**Background**

Building contractors want concrete floors swept at night, when the trades have gone. By morning a slab carries dust, sand, nails, screws and bits of wire, and sweeping it by hand takes a crew. We need an autonomous floor sweeping robot that works alone inside a fenced area. About 10 will be built a year. Cost matters as for any mid-priced site machine.

**Goals**

- Sweep 3,000 m² in one night: 9 hours on one charge, at 1 km/h.
- Run on 12 V and average 170 W.
- Hold 25 kg of sweepings, and be emptied without tools.
- Leave no more than 50 mm unswept along a wall on one side.
- Keep airborne dust down.
- Let a worker clear wound-up wire on site, with the machine standing on the floor.
- Let a worker push it away when the battery is flat.

**Constraints**

- At most 850 mm wide, 1,000 mm long and 900 mm high, for site doors, hoists and storage under benches.
- At most 100 kg empty.
- Floors fall by up to 5 %.
- The fence is 700 mm cones joined by 34 mm bars. The robot must see the bars, at any height up to 700 mm, and stay inside.
- A bump with the front, fully laden and at full speed, may push with no more than 250 N.
- The emergency stop must cut the drives without relying on software.
- The front must show the contractor's 300 mm square notice.

**Maker**

A small machine builder with sheet-metal, machining, welding and plastics shops and 3D printers. Outside firms supply mouldings, castings, coatings, springs, circuit boards and catalogue parts.

# The design

## What the night's work demands

At 1 km/h for 9 h the robot travels 9 km, so 3,000 m² needs a strip of 333 mm before any overlap. I take a 400 mm roller, which gives 3,600 m² gross.

Energy is 170 W × 9 h = 1,530 Wh. I plan for 76 kg empty, so 101 kg laden, or 991 N.

On a 5 % fall the slope takes 50 N. I allow another 50 N for rolling and brush drag. That is 100 N at a 100 mm wheel radius, or 5 N·m per wheel.

## Where dirt, wheels and battery go

Two driven wheels sit at the rear and one castor in front, so the robot turns by driving its wheels differently. The roller lies between them, the hopper over the wheel drives, and the battery over the roller.

| Choice | Taken | Rejected, and why |
|---|---|---|
| Path of the dirt | Roller throws forward, up and over itself into a mouth 245 mm above the floor | Straight back at floor level: the wheel gearboxes and their levers leave only about 110 mm between them, against a 400 mm roller |
| Battery | Four lithium iron phosphate cells, 2,048 Wh, 21 kg | Lead-acid at 35 Wh/kg and 80 % discharge: 55 kg, so the robot weighs 110 kg |
| Battery's place | Ahead of the wheels | Over the fan: it would stand 15 mm behind the axle and no longer weigh on the castor |
| Fence detection | Scanner that nods | Fixed level scanner: it sees one plane, 265 mm up, and misses a bar at 700 mm |
| Lower chassis | Welded sheet | Bolted profile: the brush tunnel needs closed walls anyway |

The battery keeps the castor down. It gives 20.8 kg × 331 mm = 6.9 kg·m ahead of the axle. The 25 kg load gives at most 5.3 kg·m behind it, even if it all lies at the hopper's rear wall.

## A roller that follows the floor

The roller is 190 mm across and hangs on two rockers joined by a shaft. It can fall 24 mm and rise 9 mm. Its motor sits on the far end of one rocker, where it balances part of the weight and keeps the belt centres constant. I estimate 20 N left on the floor, still to be measured.

Drag is 20 N × 0.5 × 0.093 m = 0.9 N·m. The motor's 0.6 N·m through 16:60 teeth gives 2.25 N·m before losses, at 507 rpm; I count on 1.5. The tips run at 4.9 m/s, enough to throw dirt 1.2 m up without losses; whether nails, screws and wire reach the mouth is to be tested.

Rubber skirts close the tunnel. The front one is slit into twelve flaps that ride over nails.

For wire, the hopper comes out and two thumb screws free a door. The doorway is 404 × 143 mm. The roller is two half shells on a through shaft, so it can be changed there with bearings and belt in place.

## Reaching the wall

The roller ends 180 mm inside the side bumper, so it cannot meet the 50 mm target. A 250 mm side brush at the front right reaches 9 mm past the bumper and sweeps inward. An ultrasonic sensor holds the distance to the wall.

## Wheels that spare their gearboxes

Each gearmotor is rated at 9 N·m and peaks at 20, against the 5 needed. The coupling is rated at 12.5 and 25 N·m.

A wheel hung on the gearbox's 12 mm shaft would send every knock into the gears. I give each wheel a 15 mm stub axle in two 6202 bearings. With the castor unloaded, a wheel carries 495 N, 40.5 mm outside the outer bearing's middle:

- Bending: 495 × 40.5 / 331 mm³ = 61 MPa. Even three times that at the relief groove's notch, 183 MPa, is under the 250 MPa or so that C45 bears in rotating bending.
- Outer bearing: 495 × 71.5 / 31 = 1.14 kN, against about 3.7 kN static.

Spring brakes hold the robot on a slope; a 5 % fall asks 2.5 N·m of each wheel, and the brake's torque has yet to be specified. A lever on each gearbox frees the wheel for pushing; both are reached with the hopper out.

## Seeing a 34 mm bar

The scanner turns at 40 rev/s and nods at 40°/s, so successive scans lie 1° apart. A 34 mm bar fills 1° at 1.95 m. A full nod down and up takes 3.75 s, in which the robot moves 1.04 m, so 0.9 m remains. There a bar at 700 mm stands 26° above the scanner, inside its 30° upward range. Square to the travel a nod does not lift the scan at all, so before release the program must map the bars seen ahead and turn only over ground already scanned; how it starts without a map is to be worked out.

Tilting takes less than 0.13 kg × 9.81 × 0.046 m = 0.06 N·m. The stepper gives 0.2.

## Touching things gently

The front bar slides 50 mm on two rods against two springs, which push with 55 N each at rest and 123 N at the end. The laden robot carries ½ × 101 × 0.28² = 4.0 J, or 4.3 J if it weighs 84 kg empty. A hit at one end works mainly one spring. Over 28 mm that spring would absorb only 2 J; over 50 mm it absorbs 89 N × 0.05 m = 4.4 J, just enough on a level floor if the energy of the motors' rotors is left out. Down a 5 % fall the slope adds 53 N × 0.05 m = 2.7 J, so there one spring needs the drives' braking in any case. In a central hit both springs stop 4.3 J in 29 mm, with 188 N together; down the fall it is 217 N. With the drives braking I expect 15 mm, still to be tested.

When one end gives the full 50 mm, the rods stand aslant and cross the bracket 3.4 mm further apart. The left rod's slot is 14 mm long and guides the bar sideways with 1 mm of play each way; the right one's is 19 mm long and takes up the spread.

Contact edges cover the front and sides and wrap the corners. A light barrier and an ultrasonic switch guard the rear.

The stop button, side edges, cover switch and hopper switch open one hard-wired loop. It drops the contactor and cuts the brakes' feed, while logic stays live.

## Lifting out 25 kg

The hopper slides down a 6° slope. Over 360 mm it sinks 38 mm, which brings its foot within about 4 mm of the floor. The slope also takes it off its top seal early. A turn button locks it.

A fan draws air through the hopper and a pleated filter above it. A vibrating bar shakes the filter after sweeping.

## Making ten a year

Ten machines will not repay press or injection tools. Flat sheet, bar and simple forming tools will do.

| Pieces | Material | Process and what it asks |
|---|---|---|
| Chassis | S235, 2 and 3 mm | Laser, bend, weld; tabs in slots locate the pieces |
| Brackets, tray, console | 5052, mostly 2 to 4 mm | Laser, bend |
| Axles, drum shaft | C45 | Turned; bearing seats ground, with reliefs |
| Rockers, housings, scanner cradle | 6061 | Milled or turned |
| Upper frame | 6063 slot profile, 30 mm | Sawn, tapped; slot nuts hold tray and console |
| Cover | ABS, mostly 3 mm | Laser, bent hot; curved one way only |
| Hopper | HDPE, 4 mm | Rotational moulding; generous radii |
| Filter hood | ABS | Vacuum formed with 4° draft |
| Belt guard, controller box | PETG | Printed |
| Skirts, seals | NBR, foam | Cut from sheet |

The hood's 340 mm front radius carries the notice, which bends to it. A one-piece formed cover would need a tool the size of the robot.

Motors, gearboxes, brushes, wheels, bearings, belt, cells, scanner, filter and switches are bought.

## Cables, assembly and service

The cables to wheels, brushes and contact edges drop from the top tray through the 89 mm lanes between chassis and cover, held by clips and glands. The scanner's leads run beside its tilt axis, so they bend little.

The chassis is welded and coated first. Then come castor, wheel drives, roller, side brush and scanner. Fan, battery, upper frame and electrics follow, then bumpers, filter and hopper. The cover goes on last, by eight screws. The filter drops out into the empty hopper bay.

## Check against the brief

| Target | Verdict |
|---|---|
| 3,000 m² a night | Met on gross area, 3,600 m²; overlap and turns to be tested |
| 9 h at 170 W, 12 V | Met at 170 W: 75 % of the battery; the draw itself to be tested |
| 25 kg of sweepings | To be tested: about 17 litres below the mouth × 1.5 kg/l holds 25 kg of sand only if it spreads level; lighter dirt fills it sooner, and under 25 / 17 = 1.47 kg/l the target is missed. Question to the buyer before release: is 25 kg of sand enough, or must the mouth, and the roller's throw, go higher? |
| Emptied without tools | Met: turn button and handle work by hand; a full hopper is a lift for two |
| 50 mm at walls | To be tested: needs a gap of 59 mm or less |
| Dust | To be tested; the filter's dust class has to be chosen first, as concrete dust holds quartz |
| Wire cleared on site | Access met through the doorway; the reach of nearly 0.5 m from the rear to be tested |
| Pushed with a flat battery | Met, after drawing the hopper: about 100 N up a 5 % fall |
| 850 × 1,000 × 900 mm | Met: 769 × 927 × 791 |
| 100 kg | Met at the planned 76 kg; adding up the parts gives about 84, so it must be weighed |
| 5 % fall | Met: 5 of 9 N·m |
| Fence bars | Met straight ahead by geometry, 0.7 m before the front edge; missed to the sides, where a nod hardly lifts the scan, until the map is written and tested with bars at 700 mm beside the robot |
| 250 N at the front | Missed at the side bars' front corners, with an estimated 510 N. On the front bar, on the springs alone and at 84 kg empty, a central hit gives 188 N, or 217 N down a 5 % fall, without the rotors, whose share has to be worked out. A hit at one end is missed there: 7.0 J against the spring's 4.4. The drives must brake away the rest, or the stroke must grow; both hits are still to be tested |
| Stop without software | Met: the button opens the coil circuit of the contactor that feeds all drives |
| 300 mm notice | Met: the plate is 300 × 303 mm |
| Mid-range cost | Not costed; the parts list has to be priced |

The weak spots stay open. The front bar's push is to be measured in the middle and at both ends. Its ends stand 61 mm ahead of the side edges, and feel nothing from the side as the robot turns; the front edge must run on round them, as the side edges do. The side bars' front corners stand outside the front bar and have only rubber buffers behind them. Two buffers, at an estimated 15 N/mm each in shear, would stop 4.3 J with √(2 × 4.3 J × 30,000 N/m) = 510 N. Corners that give further have to be worked out before release, and the push measured there too; the model doesn't have them. The roller has no brake and coasts after a stop; it needs a contact that shorts its motor, or proof that it stands still before a hand can reach it. The side brush stands 9 mm outside the contact edge that protects it; its motor needs a current limit low enough that a caught shoelace stops it. Three long bent pieces have their edges broken by hand.

design.py (build123d, millimetres) builds the pieces and their assembly, and ends with product, the parts list, where each made piece names the folder of its shop programs. Its other words: bodies: what moves as one, the first standing still; joins: how the copies of a body hold; joints: a tree, each at 0 in the pose drawn; after: joints that move first; stops: copies that meet at the end of a range; couples: gears, screws, belts and cables; rolls: how it runs on the floor; springs: their two ends; cables: drawn only; order: each copy with the way it comes from, and how far; show: about six seconds of the product at work; comes_out: pulls right out; along: threaded on before the wire is fixed; carries: the load of its use; yearly: how many are made in a year; spec: the ratings, loads, sizes and flows of such a product; drives: what moves each axis; tools: tool points with their payload; tolerances: datums, sizes and fits that matter, by piece. Part 1 of 5:

FILE: design.py
"""Autonomous floor sweeper for building sites. It drives toward -y; +x is its left side."""
import functools
import math

from build123d import *


SIDES = (1, -1)  # left, right
PITCH = {3: 0.5, 4: 0.7, 5: 0.8, 6: 1, 8: 1.25}  # ISO coarse threads
CLEAR = {3: 3.4, 4: 4.5, 5: 5.5, 6: 6.6, 8: 9}  # ISO 273 clearance holes

# ---------------------------------------------------------------- sizes: cover
WIDTH, LENGTH, HEIGHT = 610, 830, 790
SKIN = 3  # ABS sheet
INNER = WIDTH / 2 - SKIN
HEM_Z = 80  # lower edge of the cover
NOSE_Y, NOSE_R = -450, 940  # the nose is bowed in plan
APRON_R = NOSE_R - 2
REAR_Y = NOSE_Y + LENGTH
BROW_Y, BROW_Z = -430, 442  # lip of the overhanging hood
HOOD_R, TAIL_R = 340, 460
HOOD_C, TAIL_C = (BROW_Y + HOOD_R, HEIGHT - HOOD_R), (REAR_Y - TAIL_R, HEIGHT - TAIL_R)
WALL_Y, WALL_TOP, WALL_FOOT, SLOPE = -300, 368, 270, 30  # front wall, and the slope below it
CHEEK_Y = -400  # front edge of the side panels
HEAT_R = 5  # inner radius of a hot bend
SEAM_X, SEAM = -150, 1.5
RIB_T, RIB_W = 6, 20
SCAN_OPENING = [(100, 8), (100, 84), (32, 142)]  # half width, and distance down the slope
APRON_CUT = [(-240, 190), (-205, HEM_Z)]  # corner cut away for the side brush: x, z
BRUSH_CUT = (-260, 200)  # the same in the right panel: y, z
SIGN_W, SIGN_ARC, SIGN_T = 300, (7, 58), 1
BORDER_W, BORDER_ARC, BORDER_T = 410, (0, 66), 0.5
NOTICE_W, NOTICE_ARC = 190, (68, 90)  # a second, smaller plate on the crown
HATCH_W, HATCH_Z = 450, 398  # rear opening for the hopper
NOTCH_X, NOTCH_Z = (20, 170), 460  # notch over it
WINDOW_X, WINDOW_ARC = (-135, 245), (31, 62)  # rear window over console and push handle

# ---------------------------------------------------------------- sizes: bumper
BUMPER_Z, BUMPER_H = 55, 20
BAR_T, EDGE_T = 12, 8  # carrier bar, and the rubber contact edge on it
FRONT_BAR_Y, FRONT_BAR_L = -504, 670  # inner face
SIDE_BAR_X, SIDE_BAR_Y, SIDE_BAR_L = 360, -30, 850  # inner face, middle
ARM_Y, ARM_D = (-208, 340), 20
BRACKET_W, BRACKET_Z = 330, 76  # light plate behind the front bar
BRACKET_T, BRACKET_R, BRACKET_FLANGE = 4, 5, 30
BUMPER_STROKE = 50  # the front bar gives this far, so that one spring alone stops the laden robot; with the drives braking it stops in 15
ROD_X, ROD_D, ROD_THREAD = 185, 12, 14
ROD_SLOTS, ROD_SLOT_H = (14, 19), 12.4  # the left rod's slot guides the bar sideways; the right one's is longer, so that either end can give alone
ROD_EAR = (169, 200)  # the bracket's ears for them
SPRING_WIRE, SPRING_D, SPRING_COILS, SPRING_FREE = 1.8, 20, 13, 124  # each presses with 55 N, and 123 N at full stroke
BARRIER_Y, BARRIER_T, BARRIER_SCREWS, BARRIER_THREAD = 388, 8, (8, 18), 6  # a light barrier spans the rear from side bar to side bar

# ---------------------------------------------------------------- sizes: welded chassis
HALF = 210  # inner face of a side plate
PLATE, PLATE_R, SHEET, SHEET_R = 3, 4, 2, 2.5  # two thicknesses, each with its bend radius
OUTER = HALF + PLATE
SILL_Z = 35
SIDE_PLATE = [(-202, 30), (364, 30), (364, 407), (-140, 407), (-186, 357), (-186, 301), (-280, 301), (-280, 235), (-245, 205), (-245, 95), (-221, 70), (-221, 45)]
SIDE_WINDOWS = [((50, 198), (200, 370)), ((262, 335), (175, 370))]
SLING_AT, SLING_D = (-120, 360), 40  # a hoist's slings go through these holes and the rear windows
TAB_L, TAB_H, TAB_PLAY = 20, 2.5, 0.3  # tabs in slots locate the pieces for welding
BREAK = 0.25  # the width of a broken edge
DRUM_Y, DRUM_R, DRUM_W = -90, 95, 400
DRUM_Z = DRUM_R - 2  # the floating drum's weight presses the bristles 2 mm, and they sweep a strip 39 wide
SHROUD_R, RAMP, ROOF, ROOF_Y, ROOF_R = DRUM_R + 8, 45, 10, -25, 50  # the shroud leads the dirt up a ramp, and its roof turns it into the hopper
SHROUD_Y = DRUM_Y - SHROUD_R - SHEET  # its front face
BULKHEAD_Y, DECK_Z, LIP_Y, LIP_Z = 12, 395, 358.5, 445
MOUTH_W, MOUTH_Z = 348, (245, 311)
BED_Z, BED_SLOPE, STEP_Y = 163, 6, 206  # bed and runners fall to the rear, so the hopper sinks off its top seal in 29 mm
DOORWAY_W, DOORWAY_Z = DRUM_W + 4, (168, MOUTH_Z[1])  # with hopper and brush door out, the roller is cleared or changed through here
DOOR_W, DOOR_Z, DOOR_SCREWS = DOORWAY_W + 8, (BED_Z + 0.5, 346), (170, 338)
GUIDE_X, GUIDE_Y, GUIDE_Z = 201, -85, (205, 235)  # side guides on the door narrow the stream to the mouth: where they start, and their lower edge
KEEL_SLOT_W, KEEL_SLOT_Y = 112, 108
RUNNER_Y, RUNNER_L, RUNNER_W, RUNNER_LEAD, RUNNER_RAMP, RUNNER_TABS = 287, 118, 32, 18, 25, (-30, 30)
NOSE_HALF, NOSE_Z, NOSE_FRONT, NOSE_TABS = 94, 155, -416, (-235, -130)
CASTOR_Y = -322
GLAND_D, GLAND_Y, GLAND_Z = 12, 38, (113, 87)  # motor and encoder cables
CLIPS = {  # P-clips on the side plates, by bore: side, y, z, and the way along y to the screw
    10: [(s, GLAND_Y, 385, -1) for s in SIDES], 8: [(s, *place) for place in ((-268, 281, 1), (356, 330, -1)) for s in SIDES]}
SCANNER_CLIP = (165, 280)  # on the battery tray: x, z
CLIP_T, CLIP_W, CLIP_REACH = 1.2, 10, 8  # band, and from the bore to the screw
STANDOFFS, STANDOFF_D = [(-170, 185), (300, 100)], 16
SKIRT_T, SKIRT_Z, STRIP_H, SKIRT_SCREW_Z = 3, (2, 56), 16, 46
FLAP_T, FLAP_R, FLAP_TRAIL, FLAP_COUNT, FLAP_SLIT = 1.5, 25, 30, 12, 0.5  # the front skirt's flaps trail on the floor, and ride over nails and gravel
CROSS_SKIRT_W, CROSS_SKIRT_HOLES = 410, (-170, 0, 170)
SIDE_SKIRT_W, SIDE_SKIRT_HOLES = 206, (-75, 75)

# ---------------------------------------------------------------- sizes: wheel drive
# z runs outward along the axle from the side plate's inner face.
WHEEL_Y, WHEEL_R, WHEEL_W, TRACK = 160, 100, 50, 500
HUB_Z = (TRACK - WHEEL_W) / 2 - HALF  # inner face of the wheel
HUB_D = 30
BORE, RACE_D, RACE_W = 15, 35, 11  # ball bearing 6202
SEAT, SLIP, SHOULDER = BORE + 0.01, BORE - 0.03, 19  # ground k6 seat, f7 under hubs
RELIEF_D, RELIEF_W = BORE - 0.4, 1.5  # run-out for the grinding wheel at a seat's shoulder
HOUSING_D, HOUSING_L, HOUSING_PCD, HOUSING_THREAD = 68, 99, 56, 13
PILOT_D, PILOT_L, RACE_LIP = 42, 8, 30
RACE_Z = (-6, -37)  # inner faces of the two bearings
AXLE_Z, AXLE_THREAD = (-62, HUB_Z + WHEEL_W - 1), 20  # it ends short of the hub's face, so that its end screw clamps the wheel
AXLE_KEY_Z = (-52, 27)  # under the coupling and under the wheel
KEYWAY_L, KEYWAY_DEPTH = 16.2, 3  # DIN 6885, 5 x 5 x 16
GEARBOX_S, GEARBOX_T, CAN_OFFSET, CAN_D, CAN_L = 72, 44, 10, 52, 100
GEAR_SHAFT_D, GEAR_SHAFT_L = 12, 24
COUPLING_D, COUPLING_HUB = 30, 18.5  # the spider has the 13 mm between the shafts' ends
COUPLING_SCREW_Z = (AXLE_KEY_Z[0], -84)  # a set screw on each hub's key, tightened through a plugged hole in the housing
GEAR_KEY_B, GEAR_KEY_H = 4, 1.5  # DIN 6885, 4 x 4, and how far it stands out
LEVER_L, LEVER_W, LEVER_T, LEVER_LIFT, LEVER_TURN = 40, 12, 5, 7, 90  # freewheel lever on the gearbox, reached through the keel's slot with the hopper out
PLUG_Z = -90  # face of the gearmotor's socket

# ---------------------------------------------------------------- sizes: brush drum
# In a rocker's own frame: x from the drum toward the pivot, z outward from its inner face.
CORE_D, CORE_BORE, ROWS, TUFTS = 64, 20, 8, 16
SHELL_SCREWS, SHELL_SEAT = (-160, -20, 120), 18  # along a half shell, and from the axis to the heads
ROCKER_X, ROCKER_T, ROCKER_L, ROCKER_RISE = 222, 15, 130, 9  # the pivot lies ahead of the drum and above it, so drag lightens the brush
ROCKER_HALF, ROCKER_EYE = 28, 16  # half widths at drum and pivot
ROCKER_RANGE, ROCKER_STOP = (-11, 4), 70  # 24 mm down for hollows and wear, 9 mm up; the stop's distance from the pivot
ROCKER_SHAFT_D, ROCKER_BORE, ROCKER_PLAY = 16, 14, 0.3
LINER_D, LINER_FLANGE, LINER_L = 22, 28, 6  # the acetal bushes of the rocker shaft
DRUM_FLOAT = 0.3  # each way
DRUM_SLOT_Y, DRUM_SLOT, DRUM_SLOT_TOP = -92.5, 32, 102
BELT_X, DRUM_KEY_X = 257, 248
DRUM_ENDS, DRUM_CENTRE = (-235, 262), 4  # the shaft is ground between two 60 degree centres, this wide at the mouth
MOTOR_D, MOTOR_L, MOTOR_PCD, MOTOR_PILOT = 64, 130, 50, 25  # it hangs ahead of the pivot, and leaves 20 N of the drum's weight on the floor
TAIL_T, TAIL_START, MOTOR_TRAVEL = 6, 163, 8  # slots in the drive rocker's tail tension the belt
GUARD_X, GUARD_WALL, GUARD_R, GUARD_SKIRT, GUARD_POSTS = 272, 2.5, (55, 32), 160, (75, 155)

# ---------------------------------------------------------------- sizes: side brush
# In the arm's own frame: y toward the pivot, z up from the underside of the arm.
BRUSH_X, BRUSH_Y, BRUSH_R, BRUSH_LIFT = -270, -318, 125, 6  # the tips reach 9 mm past the side contact edge
BRUSH_TILT, BRUSH_LEAN = 3, 3  # forward and outward
BRUSH_DISC_Z, BRUSH_TIP_Z, BRUSH_PCD = -36, -103, 42
ARM_PIVOT, ARM_PLAY, PIVOT_HOLE = (115, 32), 0.4, 6.2
ARM_EAR = [(-24, -5), (166, -5), (166, 22), (135, 48), (75, 48), (-24, 22)]
ARM_PILLAR_D, ARM_PILLAR_L, ARM_PILLAR_THREAD, LIFT_STOP_Y = 20, 32, 15, 85

# ---------------------------------------------------------------- sizes: scanner and tilt unit
TILT_Y, TILT_Z = -354, 242
TILT_RANGE = (-30, 45)
SCANNER_S, SCANNER_H, SCANNER_FOOT = 50, 70, -24  # the foot lies below the tilt axis
SCANNER_BASE_H, SCANNER_CAP_H, SCANNER_HEAD_D, SCANNER_HOLES = 35, 9, 43, 40
CRADLE_T, EAR_X, EAR_W = 5, (26, 37), 20
CHEEK_X, CHEEK_T, CHEEK_W, CHEEK_HOLES, CHEEK_THREAD = 42, 8, 48, 28, 9
SHELF_Z, SHELF_HALF, SHELF_FOOT, SHELF_Y = 196, 61, 86, (-382, -322)
TILT_RACE, TILT_SEAT, TILT_LIP, TILT_POCKET = (5, 16, 5), 15.99, 13, 6  # ball bearing 625, and its N7 seat
STOP_R, STOP_D, STOP_L, OVERRUN = 19, 8, 11, 5  # screws in rubber sleeves stop it this many degrees past the range
HOME_AT = (10, -18)

# ---------------------------------------------------------------- sizes: hopper and filter
HOPPER_HALF, HOPPER_Y, HOPPER_TOP, HOPPER_WALL, HOPPER_R = 205, (24, 370), 386, 4, 12  # 35 litres in all, 17 under the sill: 25 kg of sand
HOPPER_LEVEL_Y, HOPPER_BLEND = 300, 200  # its underside follows the bed, and is level from here so that it leaves the mould
WELL_HALF, WELL_Y, WELL_Z, WELL_R, WELL_BLEND = 168, (STEP_Y + 10, 346), 42, 16, 6  # the well hangs between the runners
KEEL_HALF, KEEL_Y = 45, 120  # and reaches forward between the wheel drives, so that the hopper stands on the floor
LEDGE_X, LEDGE_Z, LEDGE_R = 182, 366, (5, 6)  # a ledge in each side, parallel to the bed: its wall, its height in front, inner and outer radius
PEG_D, PEG_L, PEG_BORE, PEG_Z = 20, 20, 6.2, 357  # a peg over each ledge keeps the drawn hopper from tipping until it is past the filter
MOUTH_PLAY = 4  # its mouth is this much larger all round than the door's
GRIP_W, GRIP_Z, GRIP_DEPTH, HANDLE_HOLES, HANDLE_T = 120, (255, 335), 36, 170, 6
CARRY_Y, CARRY_L, CARRY_W, CARRY_T, CARRY_R, CARRY_HOLES, CARRY_HOLE = 215, 350, 20, 12, 2, 330, 7.6  # the carrying bar crosses the vent, over the load
HOPPER_SWITCH, SWITCH_D = (120, 358), 12  # x, z in the bulkhead
FOAM_T, FOAM_FIT, MOUTH_FOAM_T, SEAL_W = 9, 6, 12, 14  # free and squeezed; soft polyether foam, 4 kPa at 40 %
FILTER_Y, FILTER_L, FILTER_W, FILTER_H, FILTER_R = 175, 300, 210, 40, 16
FILTER_RIM, FILTER_SCREWS = 10, 290  # the filter drops out with its frame, into the hopper's bay
VENT_L, VENT_W = 270, 180
PLENUM_T, PLENUM_H, PLENUM_FLANGE, PLENUM_SCREWS, PLENUM_DRAFT = 2.5, 71, (356, 266), (338, 180), 4
PLENUM_GLAND = (-100, 50)
FAN_INLET, FAN_D, FAN_H, FAN_PCD = 70, 112, 32, 130
SHAKER_Y, SHAKER_HOLES, SHAKER_MOUNTS, SHAKER_FOOT, SHAKER_RAMP, PLEAT_SINK = -55, 56, 224, 70, 30, 2
BUTTON_AT, BUTTON_L, BUTTON_W, BUTTON_T = (95, 418), 64, 30, PLATE
BUTTON_LEAD, BUTTON_RAMP, BUTTON_GRIP = 18, 25, 20  # the ramp draws the hopper in by 7 mm
BUTTON_BORE, BUTTON_SPACER_L = 6.2, HOPPER_Y[1] - LIP_Y + 0.3

# ---------------------------------------------------------------- sizes: battery
CELL_T, CELL_L, CELL_H, CELL_COUNT = 71, 182, 280, 4
CELL_Y, CELL_Z = -171, 258
TRAY_WALLS = (CELL_Y - CELL_L / 2 - SHEET - 1, CELL_Y + CELL_L / 2 + SHEET + 1)
POLE_Y, POLE_H = 53, 6
SENSED, SENSE_RING, SENSE_L = [(3, -1), (1, -1), (2, 1), (1, 1)], 0.8, 38  # poles with a fused sense lead: cell, and front or rear
BUSBAR_W, STRAP_W, STRAP_T, STRAP_R = 24, 30, 5, 7.5  # the strap holds the cells sideways against 3 g
STRAP_HOLES, STRAP_HOLE, STRAP_END, STRAP_PLAY = 336, 7, 12, 1.5
CELL_TOP, STRAP_HALF, STRAP_H = CELL_Z + CELL_H, CELL_COUNT * CELL_T / 2 + STRAP_PLAY, CELL_H + FOAM_FIT + SKIN

# ---------------------------------------------------------------- sizes: upper frame and electrics
PROFILE, SLOT, SLOT_LIP, SLOT_DEPTH, PROFILE_CORE = 30, 8.2, 2.2, 9, 6.8  # 30 x 30 profile, slot 8
POST_X, POST_Y, POST_FOOT = OUTER + PROFILE / 2, (-235, 230), 231
POST_SCREW_Z = ((244, 286), (251, PEG_Z))
BAR_Z, RAIL_X, END_THREAD, HEAD_SEAT = 591, 150, 22, 15
TRAY_Z = BAR_Z + PROFILE / 2
TRAY_TOP = TRAY_Z + PLATE
TRAY_HALF, TRAY_Y, TRAY_SCREW_Y = 205, (-255, 105), (-100, 45)
DEVICES = {  # middle on the tray, size of the body, terminals on top along x
    "Main fuse": ((150, -210), (60, 24, 22), (20, -20, 0)),
    "Converter": ((20, -212), (74, 58, 26), (27, 9, -9, -27)),
    "Battery manager": ((-125, -212), (110, 64, 18), (-40, 0, 40)),
    "Fuse block": ((135, -150), (90, 50, 28), (37, 22, 7, -8, -23, -38)),
    "Contactor": ((15, -150), (50, 46, 44), (19, 9.5, 0, -19, -9.5)),
    "Brush relay": ((-88, -145), (66, 36, 34), (27, 16, 5, -6, -17, -28)),
    "Edge relay": ((76, -100), (64, 32, 30), (25, -25, 15, -15, 5, -5)),
    "Drum protector": ((-72, -100), (64, 32, 30), (24, 0, -24)),
    "Shaker timer": ((-150, -74), (50, 28, 30), (12, -12))}
DEVICE_EAR, TERMINAL_H = 14, 6
BOX_L, BOX_W, BOX_H, BOX_WALL, BOX_FEET, LID_SCREWS = 196, 130, 48, 3, (212, 100), (182, 116)
BOARD_L, BOARD_W, BOARD_T, BOARD_LIFT = 150, 90, 1.6, 13
BOARD_HOLES = [(-70, -40), (-15, -40), (15, -40), (70, -40), (-70, 40), (70, 40), (-26, 20), (14, 8)]
PORT_Z = BOARD_LIFT + BOARD_T + 4
PORTS = {  # sockets of the controller board: the edge that they face, place along it, cable
    "left motor": ((1, 0), -25, 6), "left encoder": ((1, 0), -4, 4), "hopper switch": ((1, 0), 13, 4), "cover switch": ((1, 0), 27, 4),
    "right motor": ((-1, 0), -25, 6), "right encoder": ((-1, 0), -4, 4), "wall sensor": ((-1, 0), 13, 4), "rear sensor": ((-1, 0), 27, 4),
    "motor supply": ((0, -1), 0, 7), "logic supply": ((0, 1), 59, 4), "contactor coil": ((0, 1), -56, 3), "relay coil": ((0, 1), -44, 3),
    "stop button": ((0, 1), -32, 3), "start button": ((0, 1), -20, 3), "tablet": ((0, 1), -2, 4), "home switch": ((0, 1), 16, 3),
    "stepper": ((0, 1), 31, 4), "edge relay": ((0, 1), 46, 4)}
USB_D, USB_LIFT = 11, 3  # the plug's body, and its height over the other cables
COMB_Z, COMB_RIM, COMB_SLIT = 6, 10, 0.5  # finished leads are laid into notches from above, and through slit foam that closes round them
CONSOLE_X, CONSOLE_KNEE, CONSOLE_L, CONSOLE_ANGLE, CONSOLE_RISER = (-135, 250), 631, 155, 40, 100  # the stop button stands 21 mm proud of the hood
CONSOLE_SCREW_X, CONSOLE_FOOT_X, CONSOLE_FOOT_Y = (-100, 200), (-100, 190), 84
PUSH_H, PUSH_D, PUSH_FOOT = 50, 20, 7  # the push handle shares the console's screws
CONTROLS = {"stop": (-95, -35), "start": (-35, -38), "isolator": (-90, 33), "socket": (-30, 36)}  # on the console's face
CONTROL_HOLE = 22.3  # IEC 60947 panel hole
TABLET_X, TABLET_L, TABLET_W, TABLET_T = 125, 200, 120, 10
PAD_T, PAD_FIT = 3, 2  # thin foam, free and squeezed
CLAMP_SCREWS, CLAMP_H = (TABLET_L + 18, 90), 15
WALL_SENSOR, SENSOR_D, SENSOR_SCREW_Z = (-198, 336), 18, (321, 351)
REAR_SENSOR = (45, 420)  # x, z in the bulkhead's lip
REED_X, REED_L, REED_H = 279, 34, 14


# ---------------------------------------------------------------- helpers
X, Y, Z = Vector(1, 0, 0), Vector(0, 1, 0), Vector(0, 0, 1)
UP = (Align.CENTER, Align.CENTER, Align.MIN)
DOWN = (Align.CENTER, Align.CENTER, Align.MAX)


def at(point, axis=Z, x_way=None):
    """A place whose z runs along axis, and whose x along x_way."""
    return Location(Plane(origin=point, z_dir=axis, x_dir=x_way))


def polar(radius, degrees, centre=(0, 0)):
    return centre[0] + radius * math.cos(math.radians(degrees)), centre[1] + radius * math.sin(math.radians(degrees))


def rise(run, degrees):
    return run * math.tan(math.radians(degrees))


def slant(run, degrees):
    return run / math.cos(math.radians(degrees))


def circle_of(diameter, count, start=0):
    return [polar(diameter / 2, start + k * 360 / count) for k in range(count)]


def grid(u, v, centre=(0, 0)):
    """The corners of a rectangle."""
    return [(centre[0] + i * u / 2, centre[1] + j * v / 2) for i in SIDES for j in SIDES]


def outline(points, radius=0):
    """A sketch through the corners, rounded by radius."""
    area = sum(a[0] * b[1] - a[1] * b[0] for a, b in zip(points, [*points[1:], points[0]]))
    with BuildSketch() as sketch:
        Polygon(*(points if area > 0 else points[::-1]), align=None)
        if radius:
            fillet(sketch.vertices(), radius)
    return sketch.sketch


def window(u, v, radius=0):
    """A rectangular sketch between two u and two v."""
    return outline([(u[0], v[0]), (u[1], v[0]), (u[1], v[1]), (u[0], v[1])], radius)


def bent(points, thickness, radius):
    """The section of a bent sheet, which lies left of the points; radius is inside the bends, one for all or one each."""
    corners = [Vector(*p) for p in points]
    ways = [(b - a).normalized() for a, b in zip(corners, corners[1:])]
    radii = radius if isinstance(radius, list) else [radius] * (len(corners) - 2)
    edges, ends = [], []
    for lift in (0, thickness):
        here = first = corners[0] + Z.cross(ways[0]) * lift
        for corner, before, after, inner in zip(corners[1:], ways, ways[1:], radii):
            turn = math.atan2(before.cross(after).Z, before.dot(after))
            setback = (inner + thickness * (turn > 0)) * math.tan(abs(turn) / 2)
            start = corner - before * setback + Z.cross(before) * lift
            end = corner + after * setback + Z.cross(after) * lift
            edges += [Edge.make_line(here, start), Edge.make_tangent_arc(start, before, end)]
            here = end
        ends.append((first, corners[-1] + Z.cross(ways[-1]) * lift))
        edges.append(Edge.make_line(here, ends[-1][1]))
    return Face(Wire(edges + [Edge.make_line(a, b) for a, b in zip(*ends)]))


def sector(centre, inner, outer, start, end):
    """The section of a rolled sheet between two angles."""
    rims = [Edge.make_three_point_arc(*(polar(r, a, centre) for a in (start, (start + end) / 2, end))) for r in (inner, outer)]
    return Face(Wire(rims + [Edge.make_line(polar(inner, a, centre), polar(outer, a, centre)) for a in (start, end)]))


def across(section, x0, x1, mode=Mode.ADD):
    """Extrudes a section in y and z from x0 to x1."""
    extrude(Plane.YZ.offset(x0) * section, amount=x1 - x0, dir=X, mode=mode)


def along(section, y0, y1, mode=Mode.ADD):
    """Extrudes a section in x and z from y0 to y1."""
    extrude(Plane.XZ.offset(-y0) * section, amount=y1 - y0, dir=Y, mode=mode)


def upward(section, z0, z1, mode=Mode.ADD):
    """Extrudes a section in x and y from z0 to z1."""
    extrude(Plane.XY.offset(z0) * section, amount=z1 - z0, dir=Z, mode=mode)


def rounds(points, diameter, z0, z1, mode=Mode.ADD):
    """Upright cylinders from z0 to z1."""
    with Locations(*[(x, y, z0) for x, y in points]):
        Cylinder(diameter / 2, z1 - z0, align=UP, mode=mode)


def drill(points, axis, diameter, depth=6):
    """Holes through a wall, to depth each way from the points."""
    with Locations(*[at(p, axis) for p in points]):
        Cylinder(diameter / 2, 2 * depth, mode=Mode.SUBTRACT)


def tap(points, axis, size, depth):
    """Blind tapped holes along axis: the thread at its major diameter, then the core hole and the drill's point."""
    core, floor = (size - PITCH[size]) / 2, depth + 3 * PITCH[size]
    hole = Solid.revolve(Plane.XZ * outline([(0, 0), (size / 2, 0), (size / 2, depth), (core, depth), (core, floor), (0, floor + 0.6 * core)]).face(), 360, Axis.Z)
    with Locations(*[at(p, axis) for p in points]):
        add(hole, mode=Mode.SUBTRACT)


def turned(profile, mode=Mode.ADD):
    """Revolves a profile of (diameter, z) about z."""
    revolve(Plane.XZ * outline([(d / 2, z) for d, z in profile]), Axis.Z, mode=mode)


def pad(length, width, radius=0):
    """A rectangular sketch about the origin."""
    return window((-length / 2, length / 2), (-width / 2, width / 2), radius)


def ring_profile(bore, outside, z0, z1):
    return [(bore, z0), (outside, z0), (outside, z1), (bore, z1)]


def tube(bore, outside, length):
    with BuildPart() as ring:
        turned(ring_profile(bore, outside, 0, length))
    return ring.part


# ---------------------------------------------------------------- standard parts
HEAD_D = {"ISO4762": {3: 5.5, 4: 7, 5: 8.5, 6: 10, 8: 13}, "ISO7380": {4: 7.6, 5: 9.5, 6: 10.5, 8: 14}, "ISO10642": {6: 13.44}}
KEY_SIZE = {"ISO4762": {3: 2.5, 4: 3, 5: 4, 6: 5, 8: 6}, "ISO7380": {4: 2.5, 5: 3, 6: 4, 8: 5}, "ISO10642": {6: 4}, "ISO4026": {4: 2}}
NUT = {4: (7, 3.2, 5), 5: (8, 4.7, 6.2), 6: (10, 5.2, 7), 8: (13, 6.8, 9.2)}  # across flats, height, height with insert
WASHER = {4: (4.3, 9, 0.8), 5: (5.3, 10, 1), 6: (6.4, 12, 1.6), 8: (8.4, 16, 1.6)}  # ISO 7089
LARGE_WASHER = {4: (4.3, 12, 1), 5: (5.3, 15, 1), 6: (6.4, 18, 1.6)}  # ISO 7093
WHEEL_WASHER = (8.4, 23, 4)  # DIN 6340, thick enough to span the hub's bore
CLINCH = {4: (5.4, 7.9, 2), 5: (6.4, 8.7, 2), 6: (8.7, 11, 4)}  # clinch nuts: shank, body, height


def hexagon(flats, z0, z1, mode=Mode.ADD):
    upward(outline(circle_of(flats / math.cos(math.pi / 6), 6)), z0, z1, mode)


@functools.cache
def standard(name):
    """A screw, nut, washer or pin, by its standard and size."""
    kind, size = name.split()
    d, length = (*map(float, size.lstrip("M").split("x")), 0)[:2]
    tip = min(0.12 * d, 0.6)
    shank = [(0, -length), (d - 2 * tip, -length), (d, tip - length)]
    with BuildPart() as part:
        if kind in HEAD_D:
            head = HEAD_D[kind][d]
            crown = {"ISO4762": [(d, 0), (head, 0), (head, 0.9 * d), (0.9 * head, d)],
                     "ISO7380": [(d, 0), (head, 0), (head, 0.08 * d), (0.9 * head, 0.22 * d), (0.72 * head, 0.4 * d), (0.45 * head, 0.55 * d)],
                     "ISO10642": [(d, (d - head) / 2), (head, 0)]}[kind]
            turned(shank + crown + [(0, crown[-1][1])])
            hexagon(KEY_SIZE[kind][d], crown[-1][1] - 0.45 * d, crown[-1][1], Mode.SUBTRACT)
        elif kind == "ISO4026":
            turned(shank + [(d, 0), (0, 0)])
            hexagon(KEY_SIZE[kind][d], -2, 0, Mode.SUBTRACT)
        elif kind == "ISO4017":
            turned(shank + [(d, 0), (0, 0)])
            hexagon(NUT[d][0], 0, 0.66 * d)
        elif kind == "TAPPING":
            turned([(0, -length), (0.6, -length), (d, 0.8 * d - length), (d, 0), (1.9 * d, 0), (1.9 * d, 0.48 * d), (1.24 * d, 0.83 * d), (0, 0.83 * d)])
        elif kind in ("ISO4032", "ISO10511"):
            flats, height, insert = NUT[d]
            hexagon(flats, 0, height)
            if kind == "ISO10511":
                turned([(0, height), (0.94 * flats, height), (0.8 * flats, insert), (0, insert)])
            drill([(0, 0, 0)], Z, d, insert)
        elif kind in ("ISO7089", "DIN137"):
            turned(ring_profile(*WASHER[d][:2], 0, WASHER[d][2] if kind == "ISO7089" else 0.5))
        elif kind == "CLINCH":
            pilot, body, height = CLINCH[d]
            turned([(d, -0.9), (pilot, -0.9), (pilot, 0), (body, 0), (body, height), (d, height)])
        elif kind == "ISO2338":
            turned([(0, 0), (d - 1, 0), (d, 0.5), (d, length - 0.5), (d - 1, length), (0, length)])
        elif kind == "MAGNET":
            Cylinder(d / 2, length, align=UP)
    return part.part


def bearing_rings(bore, outside, width):
    """Inner and outer ring of a sealed ball bearing; the seals lie back from the faces."""
    land, rim, edge = bore + 0.32 * (outside - bore), outside - 0.3 * (outside - bore), 0.6 if bore > 10 else 0.3
    with BuildPart() as inner:
        turned([(land, 0), (land, width), (bore + 2 * edge, width), (bore, width - edge), (bore, edge), (bore + 2 * edge, 0)])
    with BuildPart() as outer:
        turned([(land + 0.1, 0.3), (rim, 0.3), (rim, 0), (outside - 2 * edge, 0), (outside, edge), (outside, width - edge), (outside - 2 * edge, width),
                (rim, width), (rim, width - 0.3), (land + 0.1, width - 0.3)])
    return inner.part, outer.part


# ---------------------------------------------------------------- catalogue units
# Swivel castor, 125 mm
CASTOR_D = 125  # wheel diameter
CASTOR_W = 37  # tread width
CASTOR_H = 155  # total height, floor to plate top
CASTOR_PL = 100  # plate length
CASTOR_PW = 85  # plate width
CASTOR_PT = 3  # plate thickness
CASTOR_HX = 80  # bolt holes apart, along the plate's length
CASTOR_HY = 60  # bolt holes apart, along its width
CASTOR_HOLE = 9  # bolt hole
CASTOR_OFF = 38  # axle behind the swivel axis
CASTOR_HUB = 44  # hub length, between the fork's legs
CASTOR_AXLE = 10  # axle bolt
CASTOR_T = 3  # fork sheet thickness
CASTOR_RACE = 64  # diameter of the swivel bearing
CASTOR_RH = 11  # height of the swivel bearing


def make_castor_plate():
    with BuildPart() as plate:
        with Locations((0, 0, -CASTOR_PT / 2)):
            Box(CASTOR_PL, CASTOR_PW, CASTOR_PT)
        fillet(plate.edges().filter_by(Axis.Z), 2.5 * CASTOR_PT)
        with GridLocations(CASTOR_HX, CASTOR_HY, 2, 2):
            Hole(CASTOR_HOLE / 2)
        with Locations((0, 0, -CASTOR_PT)):  # upper ball race
            Cone(0.36 * CASTOR_RACE, 0.46 * CASTOR_RACE, 0.45 * CASTOR_RH, rotation=(180, 0, 0), align=UP)
        floor = CASTOR_PT + CASTOR_RH + CASTOR_T
        rounds([(0, 0)], CASTOR_AXLE + 2, -floor - 0.2, -CASTOR_PT)  # king pin, riveted under the fork
        with Locations((0, 0, -floor - 0.2)):
            Cone(0.8 * CASTOR_AXLE + 1, 0.6 * CASTOR_AXLE, 0.3 * CASTOR_AXLE, rotation=(180, 0, 0), align=UP)
        Cylinder(0.8 * CASTOR_AXLE, CASTOR_PT, mode=Mode.SUBTRACT)  # the pin's head lies sunk in the plate
    return plate.part


def make_castor_fork():
    top, axle = -CASTOR_PT - CASTOR_RH, CASTOR_D / 2 - CASTOR_H
    with BuildPart() as fork:
        with BuildSketch(Plane.YZ):  # bent sheet: a crown and two legs
            with Locations((0, top - CASTOR_H)):
                RectangleRounded(CASTOR_HUB + 2 * CASTOR_T, 2 * CASTOR_H, 2.5 * CASTOR_T)
                RectangleRounded(CASTOR_HUB, 2 * CASTOR_H - 2 * CASTOR_T, 1.5 * CASTOR_T, mode=Mode.SUBTRACT)
        extrude(amount=2 * CASTOR_D, both=True)
        with BuildSketch(Plane.XZ):  # outline from the side
            with Locations((-CASTOR_OFF, axle)):
                Circle(1.3 * CASTOR_AXLE)
            with Locations((0, top - CASTOR_RH / 2)):
                Rectangle(CASTOR_RACE, CASTOR_RH)
            make_hull()
        extrude(amount=CASTOR_D, both=True, mode=Mode.INTERSECT)
        with Locations((0, 0, top)):  # lower ball race
            Cone(CASTOR_RACE / 2, 0.46 * CASTOR_RACE, 0.5 * CASTOR_RH, align=UP)
        with Locations((0, 0, top)):
            Cylinder(CASTOR_AXLE / 2 + 1.1, 3 * CASTOR_RH, mode=Mode.SUBTRACT)
        with Locations(Location((-CASTOR_OFF, 0, axle), (90, 0, 0))):
            Cylinder(CASTOR_AXLE / 2, CASTOR_HUB + 2 * CASTOR_T + 1.6 * CASTOR_AXLE)
        for side in (-1, 1):  # bolt head and nut
            with BuildSketch(Plane((-CASTOR_OFF, side * (CASTOR_HUB / 2 + CASTOR_T), axle), (1, 0, 0), (0, side, 0))):
                RegularPolygon(0.8 * CASTOR_AXLE, 6, major_radius=False)
            extrude(amount=0.65 * CASTOR_AXLE)
    return fork.part


def make_castor_wheel():
    with BuildPart() as wheel:
        with Locations(Location((-CASTOR_OFF, 0, CASTOR_D / 2 - CASTOR_H), (90, 0, 0))):
            Cylinder(CASTOR_D / 2, CASTOR_W)
        fillet(wheel.edges().filter_by(GeomType.CIRCLE), 0.38 * CASTOR_W)  # crowned, so that it swivels lightly
        for side in (-1, 1):
            with Locations(Location((-CASTOR_OFF, side * CASTOR_W / 2, CASTOR_D / 2 - CASTOR_H), (90, 0, 0))):
                Cylinder(0.38 * CASTOR_D, 0.06 * CASTOR_W, mode=Mode.SUBTRACT)  # the rim lies in from the tread
                Cylinder(0.33 * CASTOR_D, 0.6 * CASTOR_W, mode=Mode.SUBTRACT)
        with Locations(Location((-CASTOR_OFF, 0, CASTOR_D / 2 - CASTOR_H), (90, 0, 0))):
            Cylinder(0.9 * CASTOR_AXLE + 2, CASTOR_HUB - 0.4)
            Cylinder(CASTOR_AXLE / 2 + 0.1, 2 * CASTOR_HUB, mode=Mode.SUBTRACT)
    return wheel.part


# Planetary gearmotor of the side brush
SIDE_MOTOR_D = 36  # gearbox diameter
SIDE_MOTOR_CAN_D = 35.8  # motor diameter
SIDE_MOTOR_GEAR = 39.5  # gearbox length
SIDE_MOTOR_CAN = 57  # motor length behind it
SIDE_MOTOR_SHAFT = 8  # shaft diameter
SIDE_MOTOR_FLAT = 7  # shaft thickness at the flat
SIDE_MOTOR_CUT = 15  # length of the flat
SIDE_MOTOR_E = 20  # shaft length from the front face
SIDE_MOTOR_BOSS = 22  # centring boss diameter
SIDE_MOTOR_BH = 2.5  # centring boss height
SIDE_MOTOR_PCD = 28  # bolt circle
SIDE_MOTOR_N = 4  # tapped holes
SIDE_MOTOR_MS = 3  # thread of the holes
SIDE_MOTOR_DEEP = 7  # depth of the holes


def make_side_motor_gearbox():
    with BuildPart() as box:
        with Locations((0, 0, -SIDE_MOTOR_GEAR / 2)):
            Cylinder(SIDE_MOTOR_D / 2, SIDE_MOTOR_GEAR)
        chamfer(box.edges(), 0.4)
        with BuildSketch(Plane.XY.offset(-SIDE_MOTOR_DEEP - 1), Plane.XY.offset(2 - SIDE_MOTOR_GEAR)):
            Circle(SIDE_MOTOR_D / 2)
            Circle(SIDE_MOTOR_D / 2 - 0.4, mode=Mode.SUBTRACT)
        extrude(amount=0.5, mode=Mode.SUBTRACT)  # joints of front cover, ring gear and motor flange
        with Locations((0, 0, SIDE_MOTOR_BH / 2)):
            Cylinder(SIDE_MOTOR_BOSS / 2, SIDE_MOTOR_BH)
        with PolarLocations(SIDE_MOTOR_PCD / 2, SIDE_MOTOR_N, 45):
            Cylinder(SIDE_MOTOR_MS / 2, 2 * SIDE_MOTOR_DEEP, mode=Mode.SUBTRACT)
        Cylinder(SIDE_MOTOR_SHAFT / 2 + 0.1, 2 * SIDE_MOTOR_DEEP, mode=Mode.SUBTRACT)
    return box.part


def make_side_motor_can():
    end = -SIDE_MOTOR_GEAR - SIDE_MOTOR_CAN
    with BuildPart() as motor:
        with Locations((0, 0, end + SIDE_MOTOR_CAN / 2)):
            Cylinder(SIDE_MOTOR_CAN_D / 2, SIDE_MOTOR_CAN)
        fillet(motor.edges().group_by(Axis.Z)[0], SIDE_MOTOR_CAN_D * 0.03)
        with Locations((0, 0, end + SIDE_MOTOR_CAN * 0.45)):
            Cylinder(SIDE_MOTOR_CAN_D / 2 + 0.08, SIDE_MOTOR_CAN * 0.6)  # flux ring rolled round the can
        with Locations((0, 0, end - 1)):
            Cylinder(SIDE_MOTOR_CAN_D * 0.16, 2)  # rear bearing
        with Locations((SIDE_MOTOR_CAN_D * 0.33, 0, end - 2.5), (-SIDE_MOTOR_CAN_D * 0.33, 0, end - 2.5)):
            Box(0.5, SIDE_MOTOR_CAN_D * 0.09, 7)  # terminals
    return motor.part


def make_side_motor_shaft():
    with BuildPart() as shaft:
        with Locations((0, 0, (SIDE_MOTOR_E - SIDE_MOTOR_DEEP) / 2)):
            Cylinder(SIDE_MOTOR_SHAFT / 2, SIDE_MOTOR_E + SIDE_MOTOR_DEEP)
        chamfer(shaft.edges().group_by(Axis.Z)[-1], 0.4)
        with Locations((SIDE_MOTOR_FLAT, 0, SIDE_MOTOR_E - SIDE_MOTOR_CUT / 2)):
            Box(SIDE_MOTOR_SHAFT, SIDE_MOTOR_SHAFT, SIDE_MOTOR_CUT, mode=Mode.SUBTRACT)  # the flat
    return shaft.part


# NEMA 17 stepper motor
STEPPER_S = 42.3  # side of the square flange
STEPPER_L = 34  # body length behind the flange's face
STEPPER_P = 31  # pitch of the four screw holes
STEPPER_HOLE = 3  # thread of the screw holes
STEPPER_DEEP = 4.5  # depth of the screw hole
STEPPER_PILOT = 22  # centring boss's diameter
STEPPER_PH = 2  # centring boss's height
STEPPER_D = 5  # shaft diameter
STEPPER_SL = 24  # shaft's length from the flange's face
STEPPER_FLAT = 4.5  # shaft thickness at the flat
STEPPER_CL = 15  # length of the flat
STEPPER_FRONT = 8  # front end cap's thickness
STEPPER_REAR = 9  # rear end cap's thickness
STEPPER_CH = 4.5  # chamfer of the four corners
STEPPER_WIRE = 1.2  # lead's outer diameter


def stepper_block(top, tall):
    """A length of the body behind the flange."""
    with BuildPart() as block:
        upward(pad(STEPPER_S, STEPPER_S), top - tall, top)
        chamfer(block.edges().filter_by(Axis.Z), STEPPER_CH)
    return block.part


def make_stepper_caps():
    corners = grid(STEPPER_P, STEPPER_P)
    with BuildPart() as caps:
        add(stepper_block(0, STEPPER_FRONT))
        rounds([(0, 0)], STEPPER_PILOT, 0, STEPPER_PH)
        with Locations((0, 0, STEPPER_PH)):
            CounterBoreHole(STEPPER_D / 2 + 0.1, STEPPER_D * 0.9, 0.6, STEPPER_PH + STEPPER_FRONT - 1)  # shallow recess in front of the bearing
        rounds(corners, STEPPER_HOLE, -STEPPER_DEEP, 0, Mode.SUBTRACT)
        add(stepper_block(STEPPER_REAR - STEPPER_L, STEPPER_REAR))
        with Locations((0, -STEPPER_S / 2, STEPPER_REAR * 0.6 - STEPPER_L)):
            Box(4 * STEPPER_WIRE + 1.5, 4, STEPPER_WIRE + 1.5, mode=Mode.SUBTRACT)  # where the leads come out
        rounds(corners, (STEPPER_S - STEPPER_P) / 2, -STEPPER_L, 1.2 - STEPPER_L, Mode.SUBTRACT)  # the case screws' heads lie in these
    return caps.part


def make_stepper_stator():
    return stepper_block(-STEPPER_FRONT, STEPPER_L - STEPPER_FRONT - STEPPER_REAR)


def make_stepper_shaft():
    low = 1.2 - STEPPER_FRONT
    with BuildPart() as shaft:
        with Locations((0, 0, (STEPPER_SL + low) / 2)):
            Cylinder(STEPPER_D / 2, STEPPER_SL - low)
        chamfer(shaft.edges().group_by(Axis.Z)[-1], 0.06 * STEPPER_D)
        upward(Pos(0, STEPPER_FLAT) * pad(STEPPER_D, STEPPER_D), STEPPER_SL - STEPPER_CL, STEPPER_SL, Mode.SUBTRACT)  # the flat
    return shaft.part


def make_stepper_leads():
    with BuildPart() as leads:  # the first 12 mm of about 300
        with Locations(*[Location((k * STEPPER_WIRE * 1.05, -STEPPER_S / 2 - 5, STEPPER_REAR * 0.6 - STEPPER_L), (90, 0, 0)) for k in (-1.5, -0.5, 0.5, 1.5)]):
            Cylinder(STEPPER_WIRE / 2, 14)
    return leads.part


# HTD 5M pulleys
PINION_TEETH, PINION_OD, PINION_FLANGE, PINION_HUB, PINION_BORE = 16, 24.32, 28, 17, 8
PULLEY_TEETH, PULLEY_OD, PULLEY_FLANGE, PULLEY_HUB = 60, 94.35, 99, 50
PULLEY_L, PULLEY_HUB_L, PULLEY_FLANGE_T, HUB_KEY_DEPTH = 28, 8, 1.5, 2.3
GROOVE_DEPTH, GROOVE_MOUTH, GROOVE_FLOOR, GROOVE_R = 2.16, 3.25, 3.05, 1.48
SET_SCREW_AT = [at((0, 0, PULLEY_HUB_L / 2), axis) for axis in (X, Y)]


def hub_keyway(bore, width, depth, z0, z1):
    upward(window((0, bore / 2 + depth), (-width / 2, width / 2)), z0, z1, Mode.SUBTRACT)


def timing_pulley(teeth, outside, flange, hub, bore, screw):
    face = (PULLEY_HUB_L + PULLEY_FLANGE_T, PULLEY_L - PULLEY_FLANGE_T)
    with BuildSketch(mode=Mode.PRIVATE) as groove:
        Polygon((0.3, GROOVE_MOUTH / 2), (-GROOVE_DEPTH, GROOVE_FLOOR / 2), (-GROOVE_DEPTH, -GROOVE_FLOOR / 2), (0.3, -GROOVE_MOUTH / 2), align=None)
        fillet(groove.vertices().sort_by(Axis.X)[:2], GROOVE_R)
    with BuildSketch(mode=Mode.PRIVATE) as toothed:
        Circle(outside / 2)
        with PolarLocations(outside / 2, teeth):
            add(groove.sketch, mode=Mode.SUBTRACT)
    upward(toothed.sketch, *face)
    rounds([(0, 0)], hub, 0, PULLEY_HUB_L)
    for z in (PULLEY_HUB_L, face[1]):
        rounds([(0, 0)], flange, z, z + PULLEY_FLANGE_T)
    drill([(0, 0, 0)], Z, bore, PULLEY_L)
    with Locations(*SET_SCREW_AT):
        Cylinder(screw / 2 + 0.03, hub, align=UP, mode=Mode.SUBTRACT)


def make_pinion():
    with BuildPart() as pulley:
        timing_pulley(PINION_TEETH, PINION_OD, PINION_FLANGE, PINION_HUB, PINION_BORE, screw=4)
    return pulley.part


def make_pulley():
    with BuildPart() as pulley:
        timing_pulley(PULLEY_TEETH, PULLEY_OD, PULLEY_FLANGE, PULLEY_HUB, BORE, screw=6)
        hub_keyway(BORE, KEY_B, HUB_KEY_DEPTH, 0, PULLEY_L)
    return pulley.part


def set_screws(size, length, tips):
    """The two set screws of a pulley; tips: how far each stands from the axis."""
    with BuildPart() as screw:
        rounds([(0, 0)], size, 0, length)
        hexagon(size / 2, length / 2, length, Mode.SUBTRACT)
    with BuildPart() as pair:
        with Locations(*[place * Pos(0, 0, tip) for place, tip in zip(SET_SCREW_AT, tips)]):
            add(screw.part)
    return pair.part


def make_pinion_set_screws():
    return set_screws(4, 4, [PINION_BORE / 2] * 2)


def make_pulley_set_screws():
    return set_screws(6, 12, [BORE / 2 + HUB_KEY_DEPTH, BORE / 2])  # one bears on the key, the other on the shaft


# HTD 5M belt
BELT_PITCH = 5  # tooth pitch
BELT_W = 15  # belt width
BELT_TEETH = 120  # teeth in the whole loop
BELT_BACK = 1.168  # back of the belt, outside the pitch line
BELT_PLD = 0.572  # land between the teeth, inside the pitch line
BELT_TOOTH = [[0.58, 1.942], [1.069, 1.608], [1.436, 0.969], [1.8, 0]]  # half a tooth's outline: along the belt from its middle, depth below the land
BELT_C = 201.96  # distance between the pulleys' axes


def belt_point(s, h):
    """The point that lies s along the loop, clockwise from the top of the pinion, and h outside the pitch line."""
    r1, r2 = PINION_TEETH * BELT_PITCH / (2 * math.pi), PULLEY_TEETH * BELT_PITCH / (2 * math.pi)
    a = math.asin((r1 - r2) / BELT_C)
    run = BELT_C * math.cos(a)
    if s < run:  # upper run
        return (r1 + h) * math.sin(a) + s * math.cos(a), (r1 + h) * math.cos(a) - s * math.sin(a)
    s -= run
    if s < r2 * (math.pi - 2 * a):  # round the pulley
        t = math.pi / 2 - a - s / r2
        return BELT_C + (r2 + h) * math.cos(t), (r2 + h) * math.sin(t)
    s -= r2 * (math.pi - 2 * a)
    if s < run:  # lower run
        return BELT_C + (r2 + h) * math.sin(a) - s * math.cos(a), -(r2 + h) * math.cos(a) - s * math.sin(a)
    t = a - math.pi / 2 - (s - run) / r1  # round the pinion
    return (r1 + h) * math.cos(t), (r1 + h) * math.sin(t)


def make_belt():
    half = [(u, -BELT_PLD - depth) for u, depth in BELT_TOOTH]
    inside = [belt_point((k + 0.5) * BELT_PITCH + u, h) for k in range(BELT_TEETH) for u, h in [(-u, h) for u, h in half[::-1]] + half]
    a = math.asin((PINION_TEETH - PULLEY_TEETH) * BELT_PITCH / (2 * math.pi * BELT_C))
    r1, r2 = [n * BELT_PITCH / (2 * math.pi) + BELT_BACK for n in (PINION_TEETH, PULLEY_TEETH)]
    top1, top2 = (r1 * math.sin(a), r1 * math.cos(a)), (BELT_C + r2 * math.sin(a), r2 * math.cos(a))
    with BuildPart() as belt:
        with BuildLine(Plane.XY.offset(-BELT_W / 2)) as back:  # the smooth back
            Line(top1, top2)
            ThreePointArc(top2, (BELT_C + r2, 0), (top2[0], -top2[1]))
            Line((top2[0], -top2[1]), (top1[0], -top1[1]))
            ThreePointArc((top1[0], -top1[1]), (-r1, 0), top1)
        extrude(Face(back.wire(), [Wire.make_polygon([(x, y, -BELT_W / 2) for x, y in inside])]), amount=BELT_W, dir=(0, 0, 1))
    return belt.part


# Emergency stop button
ESTOP_D = 22  # threaded body in the hole
ESTOP_COLLAR = 29.5  # collar diameter
ESTOP_COLLAR_H = 11  # collar height
ESTOP_HEAD = 40  # mushroom head diameter
ESTOP_HEAD_H = 19  # head height
ESTOP_RISE = 39  # head's top above the panel
ESTOP_TRAVEL = 5  # travel to the latch
ESTOP_MAX_PANEL = 5  # thickest panel
ESTOP_NUT = 29  # fixing ring diameter
ESTOP_NUT_H = 6  # fixing ring height
ESTOP_DEEP = 47  # depth behind the panel's front
ESTOP_BLOCK_W = 10  # width of one contact block
ESTOP_BLOCK_L = 38  # length of the contact blocks
ESTOP_BLOCKS = 2  # contact blocks side by side
ESTOP_SCREW = 5.5  # head of a terminal screw, turned from behind


def make_estop_body():
    with BuildPart() as body:
        Cylinder(ESTOP_COLLAR / 2, ESTOP_COLLAR_H, align=UP)
        fillet(body.edges().group_by(Axis.Z)[-1], 1.2)
        Cylinder(ESTOP_D / 2, ESTOP_MAX_PANEL + ESTOP_NUT_H + 2, rotation=(180, 0, 0), align=UP)
        with Locations((0, 0, ESTOP_COLLAR_H)):
            Cylinder(0.41 * ESTOP_D + 0.15, 2 * ESTOP_TRAVEL + 2, mode=Mode.SUBTRACT)  # the head's stem slides here
    return body.part


def make_estop_head():
    with BuildPart() as head:
        with Locations((0, 0, ESTOP_RISE - ESTOP_HEAD_H / 2)):
            Cylinder(ESTOP_HEAD / 2, ESTOP_HEAD_H)
        fillet(head.edges().group_by(Axis.Z)[-1], 0.5 * ESTOP_HEAD_H)
        fillet(head.edges().group_by(Axis.Z)[0], 1.5)
        with Locations((0, 0, ESTOP_COLLAR_H - 0.8)):
            Cylinder(0.41 * ESTOP_D, ESTOP_RISE - ESTOP_COLLAR_H - 2, align=UP)
    return head.part

def make_estop_nut():
    with BuildPart() as nut:
        with Locations((0, 0, -SHEET - ESTOP_NUT_H / 2)):
            Cylinder(ESTOP_NUT / 2, ESTOP_NUT_H)
            with PolarLocations(ESTOP_NUT / 2, 12):
                Cylinder(0.05 * ESTOP_NUT, ESTOP_NUT_H, mode=Mode.SUBTRACT)
            Cylinder(ESTOP_D / 2, ESTOP_NUT_H, mode=Mode.SUBTRACT)
    return nut.part


def make_estop_contacts():
    top = -ESTOP_MAX_PANEL - ESTOP_NUT_H - 2
    with BuildPart() as contacts:
        with Locations((0, 0, top - 3)):
            Box(ESTOP_COLLAR, ESTOP_COLLAR, 6)  # coupling on the body's end
        fillet(contacts.edges().filter_by(Axis.Z), 2)
        with Locations((0, 0, (top - 6 - ESTOP_DEEP) / 2)):
            with GridLocations(ESTOP_BLOCK_W, 0, ESTOP_BLOCKS, 1):
                Box(ESTOP_BLOCK_W - 0.3, ESTOP_BLOCK_L, ESTOP_DEEP + top - 6)
        with GridLocations(ESTOP_BLOCK_W, ESTOP_BLOCK_L, ESTOP_BLOCKS, 2):
            with Locations((0, 0, 8 - ESTOP_DEEP)):
                Box(4.5, 12, 4.5, mode=Mode.SUBTRACT)  # the wire goes in at the block's end
        with GridLocations(ESTOP_BLOCK_W, ESTOP_BLOCK_L - 10, ESTOP_BLOCKS, 2):
            with Locations((0, 0, -ESTOP_DEEP)):
                Cylinder(ESTOP_SCREW / 2 + 0.5, 6, mode=Mode.SUBTRACT)
            with Locations((0, 0, 2.2 - ESTOP_DEEP)):
                Cylinder(ESTOP_SCREW / 2, 2.4)  # terminal screw, sunk
            with Locations((0, 0, 1 - ESTOP_DEEP)):
                Box(ESTOP_SCREW, 1, 1.6, mode=Mode.SUBTRACT)
    return contacts.part


# Rubber buffer
BUFFER_D = 20  # diameter
BUFFER_H = 20  # height over the plates, without studs
BUFFER_THREAD = 6  # thread, major diameter
BUFFER_PLATE = 2  # thickness of the plates
BUFFER_STUD = 18  # stud below the lower plate
BUFFER_NUT = 6  # depth of the tapped hole in the upper plate
BUFFER_BUSH = 9.4  # the closed bush round that hole, buried in the rubber


def make_buffer_lower_plate():
    with BuildPart() as plate:
        rounds([(0, 0)], BUFFER_D - 0.6, 0, BUFFER_PLATE)
        rounds([(0, 0)], BUFFER_THREAD, -BUFFER_STUD, 0)
        chamfer(plate.faces().sort_by(Axis.Z)[0].edges(), 0.7)
    return plate.part


def make_buffer_rubber_body():
    with BuildPart() as rubber:
        rounds([(0, 0)], BUFFER_D, BUFFER_PLATE, BUFFER_H - BUFFER_PLATE)
        rounds([(0, 0)], BUFFER_BUSH, BUFFER_H - BUFFER_NUT - 1, BUFFER_H, Mode.SUBTRACT)
    return rubber.part


def make_buffer_upper_plate():
    with BuildPart() as plate:
        rounds([(0, 0)], BUFFER_D - 0.6, BUFFER_H - BUFFER_PLATE, BUFFER_H)
        rounds([(0, 0)], BUFFER_BUSH, BUFFER_H - BUFFER_NUT - 1, BUFFER_H)
        rounds([(0, 0)], BUFFER_THREAD, BUFFER_H - BUFFER_NUT, BUFFER_H, Mode.SUBTRACT)
    return plate.part


# DIN 472 circlip
BORE_CLIP_T = 1.5  # ring thickness
BORE_CLIP_LUG = 5.4  # height of the lugs, across the ring
BORE_CLIP_B = 3.4  # ring's width opposite the gap
BORE_CLIP_HOLE = 2.5  # plier holes
BORE_CLIP_GROOVE = 37  # groove diameter
BORE_CLIP_SLOT = 1.6  # groove width
BORE_CLIP_GAP = 6.8  # gap between the lugs, fitted


def make_bore_clip():
    outer = BORE_CLIP_GROOVE / 2  # it presses on the groove's floor
    reach, across = outer - BORE_CLIP_LUG + BORE_CLIP_HOLE, BORE_CLIP_GAP / 2 + BORE_CLIP_HOLE  # a plier hole from the middle of the ring, and of the gap
    turn = math.asin(across / reach)
    with BuildPart() as ring:
        with BuildSketch() as flat:
            Circle(outer + BORE_CLIP_B)
            with Locations((0, -0.2 * BORE_CLIP_B)):
                Circle(outer - 0.8 * BORE_CLIP_B, mode=Mode.SUBTRACT)  # off centre: the ring thins towards its lugs
            with Locations(Location((0, 0, 0), (0, 0, math.degrees(turn)))):
                with Locations((-BORE_CLIP_GAP / 4, -outer)):
                    Rectangle(2 * BORE_CLIP_HOLE + BORE_CLIP_GAP / 2, 2 * BORE_CLIP_LUG)
            mirror(about=Plane.YZ)
            Circle(outer, mode=Mode.INTERSECT)
            Rectangle(BORE_CLIP_GAP, 2 * outer, align=(Align.CENTER, Align.MAX), mode=Mode.SUBTRACT)
            fillet(flat.vertices(), 0.2 * BORE_CLIP_B)
            with Locations(*[(side * across, -reach * math.cos(turn)) for side in (-1, 1)]):
                Circle(BORE_CLIP_HOLE / 2, mode=Mode.SUBTRACT)  # for the pliers
        extrude(amount=BORE_CLIP_T)
    return ring.part


# DIN 471 circlip
SHAFT_CLIP_T = 1  # ring thickness
SHAFT_CLIP_LUG = 3.6  # height of the lugs, across the ring
SHAFT_CLIP_B = 2.2  # ring's width opposite the gap
SHAFT_CLIP_HOLE = 1.7  # plier holes
SHAFT_CLIP_WIDE = 3.4  # width of a lug, along the ring
SHAFT_CLIP_GROOVE = 14.3  # groove diameter
SHAFT_CLIP_SLOT = 1.1  # groove width
SHAFT_CLIP_GAP = 3.3  # gap between the lugs, fitted


def make_shaft_clip():
    inner = SHAFT_CLIP_GROOVE / 2  # it sits on the groove's floor
    across = SHAFT_CLIP_GAP / 2 + SHAFT_CLIP_WIDE / 2  # from the middle to a plier hole
    with BuildPart() as ring:
        with BuildSketch() as flat:
            with Locations((0, 0.2 * SHAFT_CLIP_B)):
                Circle(inner + 0.8 * SHAFT_CLIP_B)  # off centre: the ring thins towards its lugs
            with Locations((-across, -0.6 * inner), (across, -0.6 * inner)):
                Rectangle(SHAFT_CLIP_WIDE, inner + SHAFT_CLIP_LUG, align=(Align.CENTER, Align.MAX))
            Circle(inner + SHAFT_CLIP_LUG, mode=Mode.INTERSECT)
            Circle(inner, mode=Mode.SUBTRACT)
            Rectangle(SHAFT_CLIP_GAP, inner + 2 * SHAFT_CLIP_LUG, align=(Align.CENTER, Align.MAX), mode=Mode.SUBTRACT)
            fillet(flat.vertices(), 0.15 * SHAFT_CLIP_B)
            down = math.sqrt((inner + SHAFT_CLIP_LUG - SHAFT_CLIP_HOLE) ** 2 - across**2)
            with Locations((-across, -down), (across, -down)):
                Circle(SHAFT_CLIP_HOLE / 2, mode=Mode.SUBTRACT)  # for the pliers
        extrude(amount=SHAFT_CLIP_T)
    return ring.part


# DIN 6885 key
KEY_B = 5  # width
KEY_H = 5  # height
KEY_L = 16  # length over the round ends
KEY_CHAMFER = 0.3  # chamfer of the long edges


def make_key():
    with BuildPart() as key:
        with BuildSketch():
            SlotOverall(KEY_L, KEY_B)
        extrude(amount=KEY_H)
        chamfer(key.faces().sort_by(Axis.Z)[0].edges() + key.faces().sort_by(Axis.Z)[-1].edges(), KEY_CHAMFER)
    return key.part


# Flanged bush
BUSH_BORE = 8  # shaft diameter
BUSH_OD = 10  # housing bore
BUSH_L = 5.5  # length in all, flange included
BUSH_FLANGE = 15  # flange diameter
BUSH_T = 1  # flange thickness
BUSH_CH = 0.8  # length of the lead-in outside


def make_pivot_bush():
    with BuildPart() as bush:
        with Locations((0, 0, BUSH_T - BUSH_L)):
            Cylinder(BUSH_OD / 2, BUSH_L, align=UP)
        chamfer(bush.edges().filter_by(GeomType.CIRCLE).sort_by(Axis.Z)[0], BUSH_CH, BUSH_CH * math.tan(math.radians(30)), reference=bush.faces().filter_by(GeomType.CYLINDER)[0])
        Cylinder(BUSH_FLANGE / 2, BUSH_T, align=UP)
        Cylinder(BUSH_BORE / 2, 3 * BUSH_L, mode=Mode.SUBTRACT)
        rims = bush.edges().filter_by(GeomType.CIRCLE)
        chamfer(rims.group_by(Axis.Z)[-1].sort_by(SortBy.RADIUS)[0], 0.3 * BUSH_T)
        fillet(rims.group_by(Axis.Z)[-1].sort_by(SortBy.RADIUS)[-1], 0.2 * BUSH_T)
    return bush.part


# ISO 7379 shoulder screw
PIVOT_D = 8  # shoulder diameter, h8
PIVOT_L, STOP_SCREW_L = 50, 25  # shoulder lengths, +0.25 / 0
PIVOT_M = 6  # thread, major diameter
PIVOT_PITCH = 1  # thread pitch
PIVOT_B = 11  # thread length below the shoulder, neck included
PIVOT_NECK = 4.58  # neck diameter between thread and shoulder
